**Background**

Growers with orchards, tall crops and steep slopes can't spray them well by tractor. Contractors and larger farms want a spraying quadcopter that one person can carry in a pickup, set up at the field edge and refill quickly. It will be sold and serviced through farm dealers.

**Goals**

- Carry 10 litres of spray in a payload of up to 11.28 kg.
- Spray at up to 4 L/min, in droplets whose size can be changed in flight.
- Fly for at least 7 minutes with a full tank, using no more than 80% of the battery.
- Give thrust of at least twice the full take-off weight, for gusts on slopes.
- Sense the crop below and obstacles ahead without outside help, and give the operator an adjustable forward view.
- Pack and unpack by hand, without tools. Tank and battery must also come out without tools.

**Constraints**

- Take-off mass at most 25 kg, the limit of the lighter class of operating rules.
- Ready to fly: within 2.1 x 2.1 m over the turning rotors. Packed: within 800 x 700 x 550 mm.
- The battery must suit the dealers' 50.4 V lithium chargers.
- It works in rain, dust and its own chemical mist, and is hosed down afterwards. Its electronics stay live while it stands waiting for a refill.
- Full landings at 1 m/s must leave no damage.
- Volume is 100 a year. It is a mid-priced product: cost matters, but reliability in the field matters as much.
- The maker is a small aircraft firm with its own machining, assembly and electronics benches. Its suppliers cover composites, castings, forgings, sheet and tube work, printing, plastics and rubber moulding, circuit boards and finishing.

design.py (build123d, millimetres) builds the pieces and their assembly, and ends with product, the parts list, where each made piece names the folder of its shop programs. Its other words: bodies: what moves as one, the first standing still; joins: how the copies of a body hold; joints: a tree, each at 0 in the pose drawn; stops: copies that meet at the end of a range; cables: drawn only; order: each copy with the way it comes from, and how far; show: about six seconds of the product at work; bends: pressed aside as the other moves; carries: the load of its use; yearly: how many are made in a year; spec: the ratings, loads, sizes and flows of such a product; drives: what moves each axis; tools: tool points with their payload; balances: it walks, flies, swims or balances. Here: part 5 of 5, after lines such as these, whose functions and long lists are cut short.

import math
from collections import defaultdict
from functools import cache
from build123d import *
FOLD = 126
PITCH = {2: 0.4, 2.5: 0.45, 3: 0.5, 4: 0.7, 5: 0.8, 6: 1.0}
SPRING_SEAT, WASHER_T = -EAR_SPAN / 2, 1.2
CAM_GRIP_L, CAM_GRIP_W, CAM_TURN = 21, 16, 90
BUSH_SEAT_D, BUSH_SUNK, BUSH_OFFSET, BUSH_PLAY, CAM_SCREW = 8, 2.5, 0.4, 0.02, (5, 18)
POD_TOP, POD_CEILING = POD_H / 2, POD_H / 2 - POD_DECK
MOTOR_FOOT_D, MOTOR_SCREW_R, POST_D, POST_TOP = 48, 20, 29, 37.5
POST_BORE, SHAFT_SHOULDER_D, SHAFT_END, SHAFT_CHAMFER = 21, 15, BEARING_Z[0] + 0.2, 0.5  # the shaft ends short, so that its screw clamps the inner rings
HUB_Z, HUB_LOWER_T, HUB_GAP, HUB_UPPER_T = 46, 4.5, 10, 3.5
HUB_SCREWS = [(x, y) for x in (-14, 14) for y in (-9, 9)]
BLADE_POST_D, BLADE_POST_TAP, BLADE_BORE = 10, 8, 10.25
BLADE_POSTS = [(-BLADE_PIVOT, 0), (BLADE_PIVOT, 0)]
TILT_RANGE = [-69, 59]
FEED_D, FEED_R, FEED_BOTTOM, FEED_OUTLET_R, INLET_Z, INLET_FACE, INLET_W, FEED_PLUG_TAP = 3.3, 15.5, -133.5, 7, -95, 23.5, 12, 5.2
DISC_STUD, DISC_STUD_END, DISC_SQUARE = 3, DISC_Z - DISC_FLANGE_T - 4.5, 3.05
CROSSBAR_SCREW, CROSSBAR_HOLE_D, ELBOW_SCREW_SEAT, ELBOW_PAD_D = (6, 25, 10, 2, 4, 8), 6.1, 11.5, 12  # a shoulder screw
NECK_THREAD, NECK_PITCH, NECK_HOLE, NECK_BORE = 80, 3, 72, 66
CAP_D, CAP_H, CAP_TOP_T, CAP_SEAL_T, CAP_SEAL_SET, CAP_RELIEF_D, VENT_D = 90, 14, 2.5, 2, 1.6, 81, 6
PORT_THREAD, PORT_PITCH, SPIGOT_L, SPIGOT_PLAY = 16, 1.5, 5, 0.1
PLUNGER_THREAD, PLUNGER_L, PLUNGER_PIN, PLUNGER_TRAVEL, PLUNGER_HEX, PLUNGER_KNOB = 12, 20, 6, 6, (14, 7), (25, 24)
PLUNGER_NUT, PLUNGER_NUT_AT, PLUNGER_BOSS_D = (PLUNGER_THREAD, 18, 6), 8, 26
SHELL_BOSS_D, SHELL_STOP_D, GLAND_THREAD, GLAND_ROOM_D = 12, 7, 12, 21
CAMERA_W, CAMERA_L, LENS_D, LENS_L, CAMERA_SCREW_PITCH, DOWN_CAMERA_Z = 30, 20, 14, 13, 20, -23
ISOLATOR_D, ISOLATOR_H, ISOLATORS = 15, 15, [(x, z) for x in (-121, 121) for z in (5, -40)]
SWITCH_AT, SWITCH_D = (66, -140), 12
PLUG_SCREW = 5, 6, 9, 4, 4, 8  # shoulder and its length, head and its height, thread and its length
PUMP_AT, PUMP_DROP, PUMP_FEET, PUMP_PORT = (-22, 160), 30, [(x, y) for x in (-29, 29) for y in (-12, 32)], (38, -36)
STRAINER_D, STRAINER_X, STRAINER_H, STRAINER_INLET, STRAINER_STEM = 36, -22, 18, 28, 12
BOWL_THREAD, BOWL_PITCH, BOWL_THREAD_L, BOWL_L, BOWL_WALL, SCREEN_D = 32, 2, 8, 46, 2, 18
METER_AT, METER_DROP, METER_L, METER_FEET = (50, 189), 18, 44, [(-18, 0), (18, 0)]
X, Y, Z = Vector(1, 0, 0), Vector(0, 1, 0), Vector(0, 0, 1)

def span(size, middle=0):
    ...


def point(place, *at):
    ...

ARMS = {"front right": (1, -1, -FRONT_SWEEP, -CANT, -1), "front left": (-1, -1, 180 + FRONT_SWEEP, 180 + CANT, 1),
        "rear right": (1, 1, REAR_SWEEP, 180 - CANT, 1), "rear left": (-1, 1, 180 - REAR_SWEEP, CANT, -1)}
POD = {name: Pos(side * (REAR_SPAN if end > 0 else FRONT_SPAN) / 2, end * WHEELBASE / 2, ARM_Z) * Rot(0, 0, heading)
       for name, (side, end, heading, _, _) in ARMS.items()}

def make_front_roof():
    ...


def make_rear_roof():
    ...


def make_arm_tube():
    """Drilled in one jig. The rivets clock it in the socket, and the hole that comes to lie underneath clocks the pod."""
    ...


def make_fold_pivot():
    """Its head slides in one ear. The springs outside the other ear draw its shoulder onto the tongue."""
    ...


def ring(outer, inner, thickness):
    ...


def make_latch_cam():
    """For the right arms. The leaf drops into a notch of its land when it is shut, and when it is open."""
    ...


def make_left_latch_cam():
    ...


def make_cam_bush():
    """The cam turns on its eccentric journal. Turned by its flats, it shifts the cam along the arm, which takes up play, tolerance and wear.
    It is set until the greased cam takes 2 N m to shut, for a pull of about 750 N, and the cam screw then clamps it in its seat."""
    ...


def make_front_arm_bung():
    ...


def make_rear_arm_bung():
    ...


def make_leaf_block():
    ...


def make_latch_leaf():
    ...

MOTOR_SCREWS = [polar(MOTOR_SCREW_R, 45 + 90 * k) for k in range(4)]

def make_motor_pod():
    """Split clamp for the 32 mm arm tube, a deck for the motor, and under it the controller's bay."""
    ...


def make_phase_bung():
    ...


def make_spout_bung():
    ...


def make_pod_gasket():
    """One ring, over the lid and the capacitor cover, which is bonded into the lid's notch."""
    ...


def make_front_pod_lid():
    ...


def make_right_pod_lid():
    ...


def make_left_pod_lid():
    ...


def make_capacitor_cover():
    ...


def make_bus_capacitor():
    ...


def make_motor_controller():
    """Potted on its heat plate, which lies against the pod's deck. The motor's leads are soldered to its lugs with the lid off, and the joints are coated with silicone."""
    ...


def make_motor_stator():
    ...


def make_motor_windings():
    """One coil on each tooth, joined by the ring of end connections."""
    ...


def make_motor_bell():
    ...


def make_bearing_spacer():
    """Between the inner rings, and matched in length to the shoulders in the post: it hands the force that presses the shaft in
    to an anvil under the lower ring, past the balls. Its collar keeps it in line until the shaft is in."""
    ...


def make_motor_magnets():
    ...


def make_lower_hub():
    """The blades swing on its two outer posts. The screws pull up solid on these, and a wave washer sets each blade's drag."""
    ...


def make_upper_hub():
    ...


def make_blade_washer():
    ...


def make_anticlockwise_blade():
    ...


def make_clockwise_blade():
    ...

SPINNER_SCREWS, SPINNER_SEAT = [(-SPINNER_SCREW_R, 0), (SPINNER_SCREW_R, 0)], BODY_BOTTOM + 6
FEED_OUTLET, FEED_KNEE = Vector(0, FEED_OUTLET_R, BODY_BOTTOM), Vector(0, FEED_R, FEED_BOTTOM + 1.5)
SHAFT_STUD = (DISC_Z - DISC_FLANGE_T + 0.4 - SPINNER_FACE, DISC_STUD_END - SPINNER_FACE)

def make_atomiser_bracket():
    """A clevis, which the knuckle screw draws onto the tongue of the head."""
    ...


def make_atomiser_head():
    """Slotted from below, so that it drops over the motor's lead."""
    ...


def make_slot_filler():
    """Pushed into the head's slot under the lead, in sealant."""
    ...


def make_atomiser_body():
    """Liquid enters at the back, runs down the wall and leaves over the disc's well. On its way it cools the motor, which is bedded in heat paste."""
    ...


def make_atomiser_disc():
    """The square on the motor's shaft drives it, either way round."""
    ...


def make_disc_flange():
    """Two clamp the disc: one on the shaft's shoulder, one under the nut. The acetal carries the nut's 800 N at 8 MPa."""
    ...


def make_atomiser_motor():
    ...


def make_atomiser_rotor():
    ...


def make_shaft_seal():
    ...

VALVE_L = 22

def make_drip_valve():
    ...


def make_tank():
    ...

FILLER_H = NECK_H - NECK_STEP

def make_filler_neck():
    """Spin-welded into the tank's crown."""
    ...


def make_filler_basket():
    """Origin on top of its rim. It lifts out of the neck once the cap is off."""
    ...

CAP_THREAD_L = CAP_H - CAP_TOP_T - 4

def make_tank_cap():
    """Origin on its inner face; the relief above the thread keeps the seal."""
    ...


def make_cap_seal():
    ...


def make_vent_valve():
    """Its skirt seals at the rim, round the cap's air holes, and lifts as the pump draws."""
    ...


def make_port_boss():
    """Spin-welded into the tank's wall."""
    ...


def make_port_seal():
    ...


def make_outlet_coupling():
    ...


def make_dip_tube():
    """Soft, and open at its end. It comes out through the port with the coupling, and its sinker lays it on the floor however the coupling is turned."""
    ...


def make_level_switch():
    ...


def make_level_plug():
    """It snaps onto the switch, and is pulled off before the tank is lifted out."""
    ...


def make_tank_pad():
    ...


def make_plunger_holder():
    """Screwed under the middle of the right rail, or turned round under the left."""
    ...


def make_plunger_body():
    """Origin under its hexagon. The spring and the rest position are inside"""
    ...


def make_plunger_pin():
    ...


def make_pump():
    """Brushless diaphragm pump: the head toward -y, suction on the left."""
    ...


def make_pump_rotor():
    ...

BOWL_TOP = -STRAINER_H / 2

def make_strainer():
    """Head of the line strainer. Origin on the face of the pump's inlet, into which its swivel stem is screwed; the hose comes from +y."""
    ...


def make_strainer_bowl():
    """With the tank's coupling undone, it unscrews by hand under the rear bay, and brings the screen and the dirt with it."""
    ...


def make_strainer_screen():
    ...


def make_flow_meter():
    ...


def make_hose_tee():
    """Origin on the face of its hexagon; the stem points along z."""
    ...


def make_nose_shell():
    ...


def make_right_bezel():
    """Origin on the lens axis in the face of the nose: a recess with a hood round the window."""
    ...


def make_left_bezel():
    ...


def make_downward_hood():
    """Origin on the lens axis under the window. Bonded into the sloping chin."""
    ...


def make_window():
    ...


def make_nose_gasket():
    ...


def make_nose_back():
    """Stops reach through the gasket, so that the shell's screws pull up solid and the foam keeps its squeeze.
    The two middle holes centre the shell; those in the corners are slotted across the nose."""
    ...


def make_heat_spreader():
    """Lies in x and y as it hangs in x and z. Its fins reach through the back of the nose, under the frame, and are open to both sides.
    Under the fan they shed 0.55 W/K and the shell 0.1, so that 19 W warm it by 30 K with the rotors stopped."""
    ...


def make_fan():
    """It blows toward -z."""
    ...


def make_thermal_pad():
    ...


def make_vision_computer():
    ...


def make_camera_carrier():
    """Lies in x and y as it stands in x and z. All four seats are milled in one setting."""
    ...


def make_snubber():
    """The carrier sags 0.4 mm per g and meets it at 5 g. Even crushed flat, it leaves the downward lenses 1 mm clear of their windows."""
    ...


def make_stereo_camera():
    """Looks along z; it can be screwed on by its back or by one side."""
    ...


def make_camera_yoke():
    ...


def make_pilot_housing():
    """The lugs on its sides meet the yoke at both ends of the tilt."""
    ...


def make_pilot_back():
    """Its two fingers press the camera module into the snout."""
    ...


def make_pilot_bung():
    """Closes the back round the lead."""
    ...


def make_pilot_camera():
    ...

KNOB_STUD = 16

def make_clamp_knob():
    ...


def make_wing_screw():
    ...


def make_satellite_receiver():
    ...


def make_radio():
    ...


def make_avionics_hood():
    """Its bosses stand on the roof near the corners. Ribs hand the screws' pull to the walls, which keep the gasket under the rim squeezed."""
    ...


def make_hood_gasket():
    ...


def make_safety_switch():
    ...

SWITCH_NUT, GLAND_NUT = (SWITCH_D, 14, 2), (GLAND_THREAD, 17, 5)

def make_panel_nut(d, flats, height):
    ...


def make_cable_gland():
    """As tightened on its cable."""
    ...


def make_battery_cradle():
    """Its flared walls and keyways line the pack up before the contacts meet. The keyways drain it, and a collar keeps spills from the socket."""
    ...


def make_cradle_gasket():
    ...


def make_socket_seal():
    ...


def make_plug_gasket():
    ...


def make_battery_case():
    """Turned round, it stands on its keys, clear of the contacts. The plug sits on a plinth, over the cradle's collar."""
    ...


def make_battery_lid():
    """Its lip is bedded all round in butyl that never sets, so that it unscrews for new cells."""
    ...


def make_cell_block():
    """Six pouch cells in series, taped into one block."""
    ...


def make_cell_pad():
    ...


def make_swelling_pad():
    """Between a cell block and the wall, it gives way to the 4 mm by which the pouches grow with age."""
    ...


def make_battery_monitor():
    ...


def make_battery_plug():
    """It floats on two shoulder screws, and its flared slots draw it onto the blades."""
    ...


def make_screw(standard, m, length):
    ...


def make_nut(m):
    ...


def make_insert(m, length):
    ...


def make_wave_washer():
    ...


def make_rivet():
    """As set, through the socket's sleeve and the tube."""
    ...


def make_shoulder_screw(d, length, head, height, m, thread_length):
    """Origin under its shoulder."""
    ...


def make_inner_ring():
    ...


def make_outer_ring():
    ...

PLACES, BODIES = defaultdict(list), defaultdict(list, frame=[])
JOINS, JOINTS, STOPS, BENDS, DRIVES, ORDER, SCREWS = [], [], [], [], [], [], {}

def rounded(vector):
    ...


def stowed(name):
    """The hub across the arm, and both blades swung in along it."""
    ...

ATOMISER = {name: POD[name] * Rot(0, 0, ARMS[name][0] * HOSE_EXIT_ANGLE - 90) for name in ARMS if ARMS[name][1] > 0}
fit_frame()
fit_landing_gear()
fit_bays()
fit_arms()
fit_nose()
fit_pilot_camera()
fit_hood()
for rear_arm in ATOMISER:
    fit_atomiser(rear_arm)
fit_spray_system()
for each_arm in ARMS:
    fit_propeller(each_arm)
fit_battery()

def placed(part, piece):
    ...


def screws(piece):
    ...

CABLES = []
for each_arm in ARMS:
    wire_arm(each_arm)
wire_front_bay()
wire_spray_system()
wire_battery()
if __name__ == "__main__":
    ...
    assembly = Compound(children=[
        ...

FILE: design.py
        *placed(make_fold_pivot(), "Fold pivot"),  # Fold pivot
        *placed(make_latch_cam(), "Latch cam"),  # Latch cam
        *placed(make_left_latch_cam(), "Left latch cam"),  # Left latch cam
        *placed(make_cam_bush(), "Cam bush"),  # Cam bush
        *placed(make_screw("ISO10642", *CAM_SCREW), "Cam screw"),  # Cam screw
        *placed(make_leaf_block(), "Leaf block"),  # Leaf block
        *placed(make_latch_leaf(), "Latch leaf"),  # Latch leaf
        *placed(make_arm_tube(), "Arm tube"),  # Arm tube
        *placed(make_rivet(), "Tube rivet"),  # Tube rivet
        *placed(make_front_arm_bung(), "Front arm bung"),  # Front arm bung
        *placed(make_rear_arm_bung(), "Rear arm bung"),  # Rear arm bung
        *placed(make_motor_pod(), "Motor pod"),  # Motor pod
        *placed(make_motor_stator(), "Motor stator"),  # Motor stator
        *placed(make_motor_windings(), "Motor windings"),  # Motor windings
        *placed(make_outer_ring(), "Bearing outer ring"),  # Bearing outer ring
        *placed(make_inner_ring(), "Bearing inner ring"),  # Bearing inner ring
        *placed(make_bearing_spacer(), "Bearing spacer"),  # Bearing spacer
        *placed(make_motor_bell(), "Motor bell"),  # Motor bell
        *placed(make_motor_magnets(), "Motor magnets"),  # Motor magnets
        *placed(ring(15, 5.3, WASHER_T), "Shaft washer"),  # Shaft washer
        *placed(make_motor_controller(), "Motor controller"),  # Motor controller
        *placed(make_front_pod_lid(), "Front pod lid"),  # Front pod lid
        *placed(make_capacitor_cover(), "Capacitor cover"),  # Capacitor cover
        *placed(make_bus_capacitor(), "Bus capacitor"),  # Bus capacitor
        *placed(make_right_pod_lid(), "Right pod lid"),  # Right pod lid
        *placed(make_left_pod_lid(), "Left pod lid"),  # Left pod lid
        *placed(make_pod_gasket(), "Pod gasket"),  # Pod gasket
        *placed(make_phase_bung(), "Phase bung"),  # Phase bung
        *placed(make_spout_bung(), "Spout bung"),  # Spout bung
        *placed(make_front_roof(), "Front roof"),  # Front roof
        *placed(make_nut(4), "Lock nut M4"),  # Lock nut M4
        *placed(make_rear_roof(), "Rear roof"),  # Rear roof
        *placed(make_nose_back(), "Nose back"),  # Nose back
        *placed(make_cable_gland(), "Cable gland"),  # Cable gland
        *placed(make_panel_nut(*GLAND_NUT), "Gland nut"),  # Gland nut
        *placed(make_heat_spreader(), "Heat spreader"),  # Heat spreader
        *placed(make_fan(), "Fan"),  # Fan
        *placed(make_snubber(), "Snubber"),  # Snubber
        *placed(make_thermal_pad(), "Thermal pad"),  # Thermal pad
        *placed(make_vision_computer(), "Vision computer"),  # Vision computer
        *placed(make_camera_carrier(), "Camera carrier"),  # Camera carrier
        *placed(make_stereo_camera(), "Stereo camera"),  # Stereo camera
        *placed(make_nose_shell(), "Nose shell"),  # Nose shell
        *placed(make_insert(3, 5), "Insert M3"),  # Insert M3
        *placed(make_downward_hood(), "Downward hood"),  # Downward hood
        *placed(make_window(), "Window"),  # Window
        *placed(make_left_bezel(), "Left bezel"),  # Left bezel
        *placed(make_right_bezel(), "Right bezel"),  # Right bezel
        *placed(make_nose_gasket(), "Nose gasket"),  # Nose gasket
        *placed(make_camera_yoke(), "Camera yoke"),  # Camera yoke
        *placed(make_pilot_housing(), "Pilot housing"),  # Pilot housing
        *placed(make_insert(4, 6), "Insert M4"),  # Insert M4
        *placed(make_pilot_camera(), "Pilot camera"),  # Pilot camera
        *placed(make_pilot_back(), "Pilot back"),  # Pilot back
        *placed(make_pilot_bung(), "Pilot bung"),  # Pilot bung
        *placed(make_clamp_knob(), "Clamp knob"),  # Clamp knob
        *placed(make_wing_screw(), "Wing screw"),  # Wing screw
        *placed(make_satellite_receiver(), "Satellite receiver"),  # Satellite receiver
        *placed(make_radio(), "Radio"),  # Radio
        *placed(make_avionics_hood(), "Avionics hood"),  # Avionics hood
        *placed(make_hood_gasket(), "Hood gasket"),  # Hood gasket
        *placed(make_safety_switch(), "Safety switch"),  # Safety switch
        *placed(make_panel_nut(*SWITCH_NUT), "Switch nut"),  # Switch nut
        *placed(make_atomiser_bracket(), "Atomiser bracket"),  # Atomiser bracket
        *placed(make_atomiser_body(), "Atomiser body"),  # Atomiser body
        *placed(make_drip_valve(), "Drip valve"),  # Drip valve
        *placed(make_shaft_seal(), "Shaft seal"),  # Shaft seal
        *placed(make_atomiser_motor(), "Atomiser motor"),  # Atomiser motor
        *placed(make_atomiser_rotor(), "Atomiser rotor"),  # Atomiser rotor
        *placed(make_atomiser_disc(), "Atomiser disc"),  # Atomiser disc
        *placed(make_atomiser_head(), "Atomiser head"),  # Atomiser head
        *placed(make_slot_filler(), "Slot filler"),  # Slot filler
        *placed(make_disc_flange(), "Disc flange"),  # Disc flange
        *placed(make_pump(), "Pump"),  # Pump
        *placed(make_pump_rotor(), "Pump rotor"),  # Pump rotor
        *placed(make_flow_meter(), "Flow meter"),  # Flow meter
        *placed(make_hose_tee(), "Hose tee"),  # Hose tee
        *placed(make_battery_cradle(), "Battery cradle"),  # Battery cradle
        *placed(make_cradle_gasket(), "Cradle gasket"),  # Cradle gasket
        *placed(make_socket_seal(), "Socket seal"),  # Socket seal
        *placed(make_tank_pad(), "Tank pad"),  # Tank pad
        *placed(make_tank(), "Tank"),  # Tank
        *placed(make_port_boss(), "Port boss"),  # Port boss
        *placed(make_port_seal(), "Port seal"),  # Port seal
        *placed(make_outlet_coupling(), "Outlet coupling"),  # Outlet coupling
        *placed(make_strainer(), "Strainer"),  # Strainer
        *placed(make_strainer_bowl(), "Strainer bowl"),  # Strainer bowl
        *placed(make_strainer_screen(), "Strainer screen"),  # Strainer screen
        *placed(make_dip_tube(), "Dip tube"),  # Dip tube
        *placed(make_filler_basket(), "Filler basket"),  # Filler basket
        *placed(make_level_switch(), "Level switch"),  # Level switch
        *placed(make_level_plug(), "Level plug"),  # Level plug
        *placed(make_filler_neck(), "Filler neck"),  # Filler neck
        *placed(make_tank_cap(), "Tank cap"),  # Tank cap
        *placed(make_vent_valve(), "Vent valve"),  # Vent valve
        *placed(make_cap_seal(), "Cap seal"),  # Cap seal
        *placed(make_plunger_holder(), "Plunger holder"),  # Plunger holder
        *placed(make_panel_nut(*PLUNGER_NUT), "Plunger nut"),  # Plunger nut
        *placed(make_plunger_body(), "Plunger body"),  # Plunger body
        *placed(make_plunger_pin(), "Plunger pin"),  # Plunger pin
        *placed(make_wave_washer(), "Wave washer"),  # Wave washer
        *placed(make_lower_hub(), "Lower hub"),  # Lower hub
        *placed(make_blade_washer(), "Blade washer"),  # Blade washer
        *placed(make_clockwise_blade(), "Clockwise blade"),  # Clockwise blade
        *placed(make_upper_hub(), "Upper hub"),  # Upper hub
        *placed(make_anticlockwise_blade(), "Anticlockwise blade"),  # Anticlockwise blade
        *placed(make_battery_case(), "Battery case"),  # Battery case
        *placed(make_insert(4, 8), "Plug insert"),  # Plug insert
        *placed(make_plug_gasket(), "Plug gasket"),  # Plug gasket
        *placed(make_battery_plug(), "Battery plug"),  # Battery plug
        *placed(make_shoulder_screw(*PLUG_SCREW), "Shoulder screw"),  # Shoulder screw
        *placed(make_cell_block(), "Cell block"),  # Cell block
        *placed(make_battery_monitor(), "Battery monitor"),  # Battery monitor
        *placed(make_cell_pad(), "Cell pad"),  # Cell pad
        *placed(make_swelling_pad(), "Swelling pad"),  # Swelling pad
        *placed(make_battery_lid(), "Battery lid"),  # Battery lid
        *screws("Button screw M3x10"),  # Button screw M3x10
        *screws("Button screw M3x12"),  # Button screw M3x12
        *screws("Button screw M3x16"),  # Button screw M3x16
        *screws("Button screw M3x30"),  # Button screw M3x30
        *screws("Button screw M3x5"),  # Button screw M3x5
        *screws("Button screw M3x6"),  # Button screw M3x6
        *screws("Button screw M4x25"),  # Button screw M4x25
        *screws("Button screw M4x6"),  # Button screw M4x6
        *screws("Button screw M4x8"),  # Button screw M4x8
        *screws("Button screw M5x10"),  # Button screw M5x10
        *screws("Button screw M5x8"),  # Button screw M5x8
        *screws("Cap screw M2.5x12"),  # Cap screw M2.5x12
        *screws("Cap screw M3x10"),  # Cap screw M3x10
        *screws("Cap screw M3x12"),  # Cap screw M3x12
        *screws("Cap screw M3x16"),  # Cap screw M3x16
        *screws("Cap screw M3x8"),  # Cap screw M3x8
        *screws("Cap screw M4x10"),  # Cap screw M4x10
        *screws("Cap screw M4x12"),  # Cap screw M4x12

        *screws("Cap screw M4x50"),  # Cap screw M4x50
        *screws("Cap screw M4x6"),  # Cap screw M4x6
        *screws("Cap screw M4x8"),  # Cap screw M4x8
        *screws("Countersunk screw M3x8"),  # Countersunk screw M3x8
        *screws("Countersunk screw M4x10"),  # Countersunk screw M4x10
        *screws("Countersunk screw M4x25"),  # Countersunk screw M4x25
        *screws("Countersunk screw M5x10"),  # Countersunk screw M5x10
        *screws("Set screw M4x4"),  # Set screw M4x4
        *screws("Set screw M4x6"),  # Set screw M4x6
        *screws("Tapping screw 2.9x13"),  # Tapping screw 2.9x13
        *screws("Tapping screw 2.9x9.5"),  # Tapping screw 2.9x9.5
    ])


def made(piece, material, finish, **more):
    return {piece: {"folder": piece.lower().replace(" ", "_"), "material": material, "finish": finish, **more}}


def bought(piece, name, material, finish, grams, **more):
    return {piece: {"bought": name, "material": material, "finish": finish, "grams": grams, **more}}


def thread(male, d, start, end, pitch=None):
    return {"male": male, "d": d, "pitch": pitch or PITCH[d], "from": list(start), "to": list(end)}


def tapped(d, points, start, end):
    return [thread(False, d, (x, y, start), (x, y, end)) for x, y in points]


ALLOY, STRONG_ALLOY, SECTION, SHEET = "aluminium 6061-T6", "aluminium 7075-T6", "aluminium 6063-T6", "aluminium 5052-H32"
BLACK, GREY, YELLOW, DARK = "#1b1b1c anodised aluminium", "#8d8f92 anodised aluminium", "#f0b22d paint", "#2b2b2d plastic"
MOTOR, SPINNER, PUMP_UNIT = "brushless outrunner 100 rpm/V, 46 V, IPX6", "sealed brushless motor 24 x 60 with driver, 48 V 100 W", "brushless motor with diaphragm pump head, 5 L/min, 48 V 60 W, IP67"
LINE_STRAINER = "line strainer with a twist-off bowl and a 50 mesh screen 18 x 44, swivel stem M12 x 1, push-in 12 mm"
PLUNGER, GEL_MOUNT = "index plunger M12x1.5, pin 6, travel 6, with rest position", "silicone gel mount {} x 15 M4, two tapped holes, {} N/mm in shear"
PIECES = {
    **made("Side rail", SECTION, BLACK), **made("Cross member", SECTION, BLACK), **made("Nose beam", SECTION, BLACK),
    **made("Cable comb", "rubber EPDM", "black rubber"), **made("Front corner wall", "PA12", DARK), **made("Rear corner wall", "PA12", DARK),
    **made("Front floor", SHEET, BLACK), **made("Rear floor", SHEET, BLACK), **made("Front roof", SHEET, BLACK), **made("Rear roof", SHEET, BLACK),
    **made("Arm clamp", ALLOY, BLACK), **made("Arm stub", ALLOY, BLACK), **made("Hinge root", STRONG_ALLOY, GREY), **made("Arm socket", STRONG_ALLOY, GREY),
    **made("Fold pivot", "stainless steel 420", "stainless steel"), **made("Fold spacer", "phenolic laminate", "#4a3527 plastic"),
    **made("Latch cam", "stainless steel 420", "#96989b stainless steel"), **made("Left latch cam", "stainless steel 420", "#96989b stainless steel"),
    **made("Cam bush", "stainless steel 420", "#96989b stainless steel"), **made("Leaf block", ALLOY, GREY), **made("Latch leaf", "stainless spring steel 301", "stainless steel", flexible=True),
    **made("Motor pod", ALLOY, BLACK), **made("Capacitor cover", "PA12", "black plastic"),
    **made("Front pod lid", "PA12", "#9a9593 plastic"), **made("Right pod lid", "PA12", "#9a9593 plastic"), **made("Left pod lid", "PA12", "#9a9593 plastic"),
    **made("Front arm bung", "rubber EPDM", "black rubber"), **made("Rear arm bung", "rubber EPDM", "black rubber"), **made("Pod gasket", "foam", "black foam"),
    **made("Phase bung", "rubber EPDM", "black rubber"), **made("Spout bung", "rubber EPDM", "black rubber"), **made("Slot filler", "rubber EPDM", "black rubber"),
    **made("Lower hub", STRONG_ALLOY, BLACK, threads=tapped(5, BLADE_POSTS, HUB_LOWER_T + HUB_GAP, HUB_LOWER_T + HUB_GAP - BLADE_POST_TAP)), **made("Upper hub", STRONG_ALLOY, BLACK),
    **made("Blade washer", "acetal (POM)", "#b4b4b4 plastic"),
    **made("Anticlockwise blade", "PA6-GF30", "#454547 plastic"), **made("Clockwise blade", "PA6-GF30", "#454547 plastic"),
    **made("Atomiser bracket", "PA12", DARK), **made("Atomiser head", "PA12", DARK), **made("Atomiser body", ALLOY, "#2b2b2d anodised aluminium"), **made("Atomiser disc", "acetal (POM)", DARK),
    **made("Disc flange", "stainless steel 316", "#4a4a4c stainless steel"),
    **made("Skid", ALLOY, BLACK), **made("Crossbar", ALLOY, BLACK), **made("Crossbar plug", ALLOY, "plain aluminium"), **made("Foot", "rubber EPDM", "black rubber"),
    **made("Right elbow", "PA12", DARK), **made("Left elbow", "PA12", DARK), **made("Right leg socket", ALLOY, BLACK), **made("Left leg socket", ALLOY, BLACK),
    **made("Tank", "HDPE", "#b9b9b7 plastic"), **made("Tank guide", "PA12", DARK),
    **made("Filler neck", "HDPE", "#b9b9b7 plastic", threads=[thread(True, NECK_THREAD, (0, 0, 0), (0, 0, FILLER_H), NECK_PITCH)]),
    **made("Tank cap", "HDPE", DARK, threads=[thread(False, NECK_THREAD, (0, 0, CAP_TOP_T - CAP_H), (0, 0, CAP_TOP_T - CAP_H + CAP_THREAD_L), NECK_PITCH)]),
    **made("Cap seal", "rubber FKM", "black rubber"), **made("Port boss", "HDPE", "#b9b9b7 plastic"), **made("Tank pad", "rubber EPDM", "black rubber"),
    **made("Nose shell", "PA12", YELLOW), **made("Nose back", "PA12", DARK), **made("Nose gasket", "foam", "black foam"),
    **made("Right bezel", "PA12", DARK), **made("Left bezel", "PA12", DARK), **made("Downward hood", "PA12", DARK),
    **made("Heat spreader", ALLOY, BLACK), **made("Camera carrier", ALLOY, BLACK), **made("Avionics hood", "PA12", YELLOW),
    **made("Camera yoke", "PA12", DARK), **made("Pilot housing", "PA12", DARK), **made("Pilot back", "PA12", DARK),
    **made("Pilot bung", "rubber EPDM", "black rubber"),
    **made("Power board", "FR4", "green plastic"), **made("Signal hub", "FR4", "green plastic"),
    **made("Battery cradle", "PA12", DARK), **made("Plunger holder", "PA12", DARK), **made("Battery case", "PA12", "#4a4c50 plastic"), **made("Battery lid", "PA12", DARK),
    **made("Cell pad", "foam", "black foam"), **made("Swelling pad", "foam", "black foam"), **made("Hood gasket", "foam", "black foam"),
    **made("Cradle gasket", "foam", "black foam"), **made("Socket seal", "foam", "black foam"), **made("Plug gasket", "foam", "black foam"),
    **bought("Arm tube", "carbon fibre tube 32 x 29 with a glass outer ply, ground to h9, cut to 340 and drilled", "carbon fibre", "#161617 plastic", 76),
    **bought("Tube rivet", "blind rivet 3.2 x 8, dome, stainless, grip 3 to 5", "stainless steel", "stainless steel", 0.76, set=True),
    **bought("Motor stator", MOTOR, "steel", "blackened steel", 185, threads=tapped(4, MOTOR_SCREWS, POD_TOP, POD_TOP + 8)),
    **bought("Motor windings", MOTOR, "copper", "copper", 115),
    **bought("Motor bell", MOTOR, "aluminium", "#101011 paint", 135, threads=tapped(4, HUB_SCREWS, HUB_Z, POST_TOP + 1) + tapped(5, [(0, 0)], SHAFT_END, SHAFT_END + 12)),
    **bought("Bearing spacer", MOTOR, "aluminium", "plain aluminium", 3.3),
    **bought("Motor magnets", MOTOR, "neodymium", "nickel", 58),
    **bought("Motor controller", "potted brushless speed controller with solder lugs, 12S 80 A", "aluminium", "black plastic", 55),
    **bought("Bus capacitor", "hybrid polymer capacitor 120 uF 63 V, 4.6 A ripple, 10 x 12.5", "aluminium", "dark blue plastic", 1.7),
    **bought("Shaft washer", "large washer M5, ISO 7093", "stainless steel", "stainless steel", 1.5),
    **bought("Wave washer", "wave spring washer 18 x 10.5 x 0.3, stainless, 0.8 high, 110 N at its working height of 0.5", "stainless spring steel", "stainless steel", 0.4, flexible=True),
    **bought("Disc spring", "disc spring 15 x 8.2 x 0.8, stainless, 1.2 high, 775 N at 0.95", "stainless spring steel", "stainless steel", 0.8, flexible=True),
    **bought("Latch pin", "hardened dowel pin ISO 8734 4 x 12, stainless", "stainless steel 420", "stainless steel", 1.2),
    **bought("Shoulder screw", "shoulder screw 5 x 6, M4, stainless, with locking patch", "stainless steel", "stainless steel", 3.4, threads=[thread(True, 4, (0, 0, -1), (0, 0, -PLUG_SCREW[5]))]),
    **bought("Crossbar screw", "low-head shoulder screw 6 x 25, M4, stainless, with locking patch", "stainless steel", "#2a2a2c stainless steel", 7.3,
             threads=[thread(True, CROSSBAR_SCREW[4], (0, 0, -1), (0, 0, -CROSSBAR_SCREW[5]))]),
    **bought("Plunger body", PLUNGER, "stainless steel", "stainless steel", 16, threads=[thread(True, PLUNGER_THREAD, (0, 0, -1), (0, 0, -PLUNGER_L), 1.5)]),
    **bought("Plunger pin", PLUNGER, "stainless steel", "black plastic", 16),
    **bought("Plunger nut", "thin nut M12 x 1.5, ISO 8675, stainless", "stainless steel", "stainless steel", 8, threads=[thread(False, PLUNGER_THREAD, (0, 0, 0), (0, 0, PLUNGER_NUT[2]), 1.5)]),
    **bought("Atomiser motor", SPINNER, "stainless steel", "stainless steel", 90, threads=tapped(2.5, SPINNER_SCREWS, 0, 5)),
    **bought("Atomiser rotor", SPINNER, "stainless steel", "stainless steel", 35, threads=[thread(True, DISC_STUD, *((0, 0, z) for z in SHAFT_STUD))]),
    **bought("Shaft seal", "rotary shaft seal 5 x 10 x 4, FKM", "rubber FKM", "brown rubber", 0.6),
    **bought("Drip valve", "anti-drip check valve M5, push-in 6 mm", "acetal", "black plastic", 4, threads=[thread(True, 5, (0, 0, 0), (0, 0, -4))]),
    **bought("Vent valve", "umbrella valve, 20 mm skirt, for a 6 mm hole", "rubber FKM", DARK, 0.8),
    **bought("Outlet coupling", "self-closing quick coupling M16 x 1.5, 12 mm hose, with a 10 mm socket for a dip tube", "acetal", "white plastic", 14,
             threads=[thread(True, PORT_THREAD, (0, 0, 0), (0, 0, -10), PORT_PITCH)]),
    **bought("Dip tube", "soft dip tube 10 x 7 with a 13 mm ceramic sinker", "rubber FKM", "black rubber", 6, flexible=True),
    **bought("Filler basket", "filler basket 30 mesh, rim 70, 50 deep", "polypropylene", "white plastic", 10),
    **bought("Strainer", LINE_STRAINER, "polypropylene", "black plastic", 20,
             threads=[thread(True, STRAINER_STEM, (0, 0, 0), (9, 0, 0), 1), thread(True, BOWL_THREAD, (STRAINER_X, 0, BOWL_TOP), (STRAINER_X, 0, BOWL_TOP - BOWL_THREAD_L), BOWL_PITCH)]),
    **bought("Strainer bowl", LINE_STRAINER, "polypropylene", "#d8d8d4 plastic", 11, threads=[thread(False, BOWL_THREAD, (0, 0, 0), (0, 0, -BOWL_THREAD_L), BOWL_PITCH)]),
    **bought("Strainer screen", LINE_STRAINER, "stainless steel", "stainless steel", 5),
    **bought("Level switch", "optical level switch M16 x 1.5, 5 V, with a 3-pole M8 receptacle", "polysulfone", "black plastic", 11,
             threads=[thread(True, PORT_THREAD, (0, 0, 0), (0, 0, -10), PORT_PITCH)]),
    **bought("Level plug", "moulded snap-on M8 sensor plug, 3-pole, IP67", "TPU", "black plastic", 3),
    **bought("Pump", PUMP_UNIT, "PA6-GF30", "black plastic", 270, threads=[thread(False, STRAINER_STEM, *((x - PUMP_PORT[0], PUMP_PORT[1], -PUMP_DROP) for x in (0, 12)), 1)]),
    **bought("Pump rotor", PUMP_UNIT, "steel", "stainless steel", 70),
    **bought("Flow meter", "turbine flow meter 0.3 to 6 L/min, 5 V, push-in 8 mm", "acetal", "black plastic", 24, threads=[thread(False, 10, (0, METER_L / 2, -METER_DROP), (0, METER_L / 2 - 7, -METER_DROP), 1)]),
    **bought("Hose tee", "push-in tee M10 x 1, 6 mm hose", "acetal", "black plastic", 8, threads=[thread(True, 10, (0, 0, 0), (0, 0, -6), 1)]),
    **bought("Window", "optical window 36 x 2, anti-reflection coated", "glass", "#14161a glass", 5),
    **bought("Stereo camera", "global-shutter camera module 30 x 30, M12 lens, 5 V 1 W", "aluminium", "black plastic", 28,
             threads=[entry for x in span(CAMERA_SCREW_PITCH) for entry in (thread(False, 3, (x, 0, 0), (x, 0, 6)), thread(False, 3, (x, CAMERA_W / 2, CAMERA_L / 2), (x, CAMERA_W / 2 - 6, CAMERA_L / 2)))]),
    **bought("Vision computer", "vision computer module on its carrier board, 12 V 15 W", "FR4", "dark green plastic", 75),
    **bought("Fan", "potted axial fan 40 x 40 x 10, IP68, 12 V 1 W, 12 m3/h", "PBT-GF30", "black plastic", 18),
    **bought("Snubber", "EPDM tube 6 x 9, 60 Shore A, cut to 10", "rubber EPDM", "black rubber", 0.4),
    **bought("Thermal pad", "thermal pad 50 x 36 x 1", "silicone", "light blue rubber", 5),
    **bought("Isolator", GEL_MOUNT.format(15, 1.5), "silicone", "light grey rubber", 6, threads=tapped(4, [(0, 0)], 0, 5) + tapped(4, [(0, 0)], ISOLATOR_H, ISOLATOR_H - 5)),
    **bought("Controller isolator", GEL_MOUNT.format(9, 0.16), "silicone", "light grey rubber", 2.5, threads=tapped(4, [(0, 0)], 0, 5) + tapped(4, [(0, 0)], ISOLATOR_H, ISOLATOR_H - 5)),
    **bought("Pilot camera", "micro video camera 19 x 19, sealed lens, 12 V 1 W", "ABS", "black plastic", 10),
    **bought("Clamp knob", "knurled knob screw M4 x 16", "PA6", "black plastic", 4, threads=[thread(True, 4, (0, 0, 0), (0, 0, -KNOB_STUD))]),
    **bought("Wing screw", "wing screw M4 x 16", "PA6", "black plastic", 3, threads=[thread(True, 4, (0, 0, 0), (0, 0, -KNOB_STUD))]),
    **bought("Flight controller", "flight controller with inertial sensors and barometer, 5 V 3 W", "aluminium", "#3a3d42 paint", 65),
    **bought("Satellite receiver", "satellite receiver with compass, 5 V 0.5 W", "ABS", "black plastic", 32),
    **bought("Radio", "control and video radio with two aerials, 12 V 4 W", "aluminium", "#56627a paint", 55),
    **bought("Safety switch", "sealed arming switch, 12 mm barrel, latching, 2 A", "stainless steel", "stainless steel", 8, threads=[thread(True, SWITCH_D, (0, 0, 0), (0, 0, -12), 0.75)]),
    **bought("Switch nut", "panel nut M12 x 0.75", "stainless steel", "stainless steel", 1, threads=[thread(False, SWITCH_D, (0, 0, 0), (0, 0, SWITCH_NUT[2]), 0.75)]),
    **bought("Gland nut", "panel nut M12 x 1.5, nylon", "PA6", "black plastic", 0.8, threads=[thread(False, GLAND_THREAD, (0, 0, 0), (0, 0, GLAND_NUT[2]), 1.5)]),
    **bought("Grommet", "membrane grommet for a 16 mm hole, 1.5 mm panel, for 5 to 9 mm", "rubber", "black rubber", 1.4, flexible=True),
    **bought("Lead grommet", "membrane grommet for a 10 mm hole, 1.5 mm panel, for 2 to 5 mm", "rubber", "black rubber", 0.6, flexible=True),
    **bought("Cell block", "lithium pouch cell block 6S, 22.2 V 13 Ah", "lithium cells", "#b8bcc2 plastic", 1430),
    **bought("Battery monitor", "battery monitoring and balancing module 12S 250 A, with thermistor and serial line", "aluminium", "dark green plastic", 70),
    **bought("Battery plug", "anti-spark blade connector 250 A with a data pin, battery side, floating", "PA6-GF30", "#d9a520 plastic", 32),
    **bought("Battery socket", "anti-spark blade connector 250 A with a data pin, board side", "PA6-GF30", "#d9a520 plastic", 52),
    **bought("Arm fuse", "board fuse 100 A, 58 V DC, breaks 3 kA, with solder tabs", "PA6-GF30", "#d8d8d4 plastic", 4),
    **{piece: {"bought": name} for piece, name in {
        "Bearing inner ring": "BEARING 6901", "Bearing outer ring": "BEARING 6901", "Cable gland": "GLAND M12", "Lock nut M3": "ISO10511 M3", "Lock nut M4": "ISO10511 M4",
        "Clinch nut M3": "CLINCH M3", "Clinch nut M4": "CLINCH M4", "Clinch standoff": "STANDOFF M3x10", "Insert M3": "INSERT M3x5",
        "Insert M4": "INSERT M4x6", "Plug insert": "INSERT M4x8"}.items()},
    "Cam screw": {"bought": "ISO10642 M{}x{} A2 with locking patch".format(*CAM_SCREW), "finish": "stainless steel"},
    "Port seal": {"bought": "ORING 16x1.5 FKM", "material": "rubber FKM"},
    **{piece: {"bought": f"TAPPING {m}x{length} A2" if standard == "TAPPING" else f"{standard} M{m}x{length} A2 with locking patch", "finish": "#2a2a2c stainless steel"}
       for piece, (standard, m, length) in SCREWS.items()},
}

SPRAYING = {**{f"{name} rotor": 2160 * ARMS[name][4] for name in ARMS}, **{f"{name} disc": -5760 for name in ATOMISER}, "pump shaft": 2880}
FOLDED_BLADES = {name: angle + SPRAYING.get(name, 0) for arm in ARMS for name, angle in stowed(arm).items()}


def each(part, value, arms=ARMS):
    return {f"{name} {part}": value for name in arms}


SHOW = [{"move": {**each("atomiser", 20, ATOMISER), "pilot camera": 25}, "seconds": 0.5},
        {"move": SPRAYING, "seconds": 3, "steady": True},
        {"move": {**FOLDED_BLADES, **each("atomiser", TILT_RANGE[0], ATOMISER), "pilot camera": 0}, "seconds": 1},
        {"move": each("latch", CAM_TURN), "seconds": 0.4},
        {"move": each("arm", FOLD), "seconds": 1.6}]
PEAK_THRUST, FULL_TANK = 147, 111  # newtons

product = {
    "name": "Spraying quadcopter",
    "yearly": 100,
    "pieces": PIECES,
    "bodies": dict(BODIES),
    "joins": JOINS,
    "joints": JOINTS,
    "stops": STOPS,
    "bends": BENDS,
    "drives": DRIVES,
    "tools": [{"on": "Tank-1", "at": [0, 0, 250], "payload_kg": 11.28}],
    "balances": True,
    "cables": CABLES,
    "order": ORDER,
    "show": SHOW,
    "carries": [{"on": ["Tank-1"], "newtons": FULL_TANK}],
    "spec": {"grams": 13360, "volts": 50.4, "watts": 3200,
             "loads": [{"on": f"Lower hub-{k}", "newtons": PEAK_THRUST, "way": [0, 0, 1], "at": rounded(point(pod, 0, 0, HUB_Z))} for k, pod in enumerate(POD.values(), 1)],
             "flows": [{"of": "water", "bar": 2, "in": rounded(point(head, 0, INLET_FACE + VALVE_L - 1, INLET_Z)), "out": rounded(point(head, FEED_OUTLET + Z)), "bore": 2}
                       for head in ATOMISER.values()]},
}
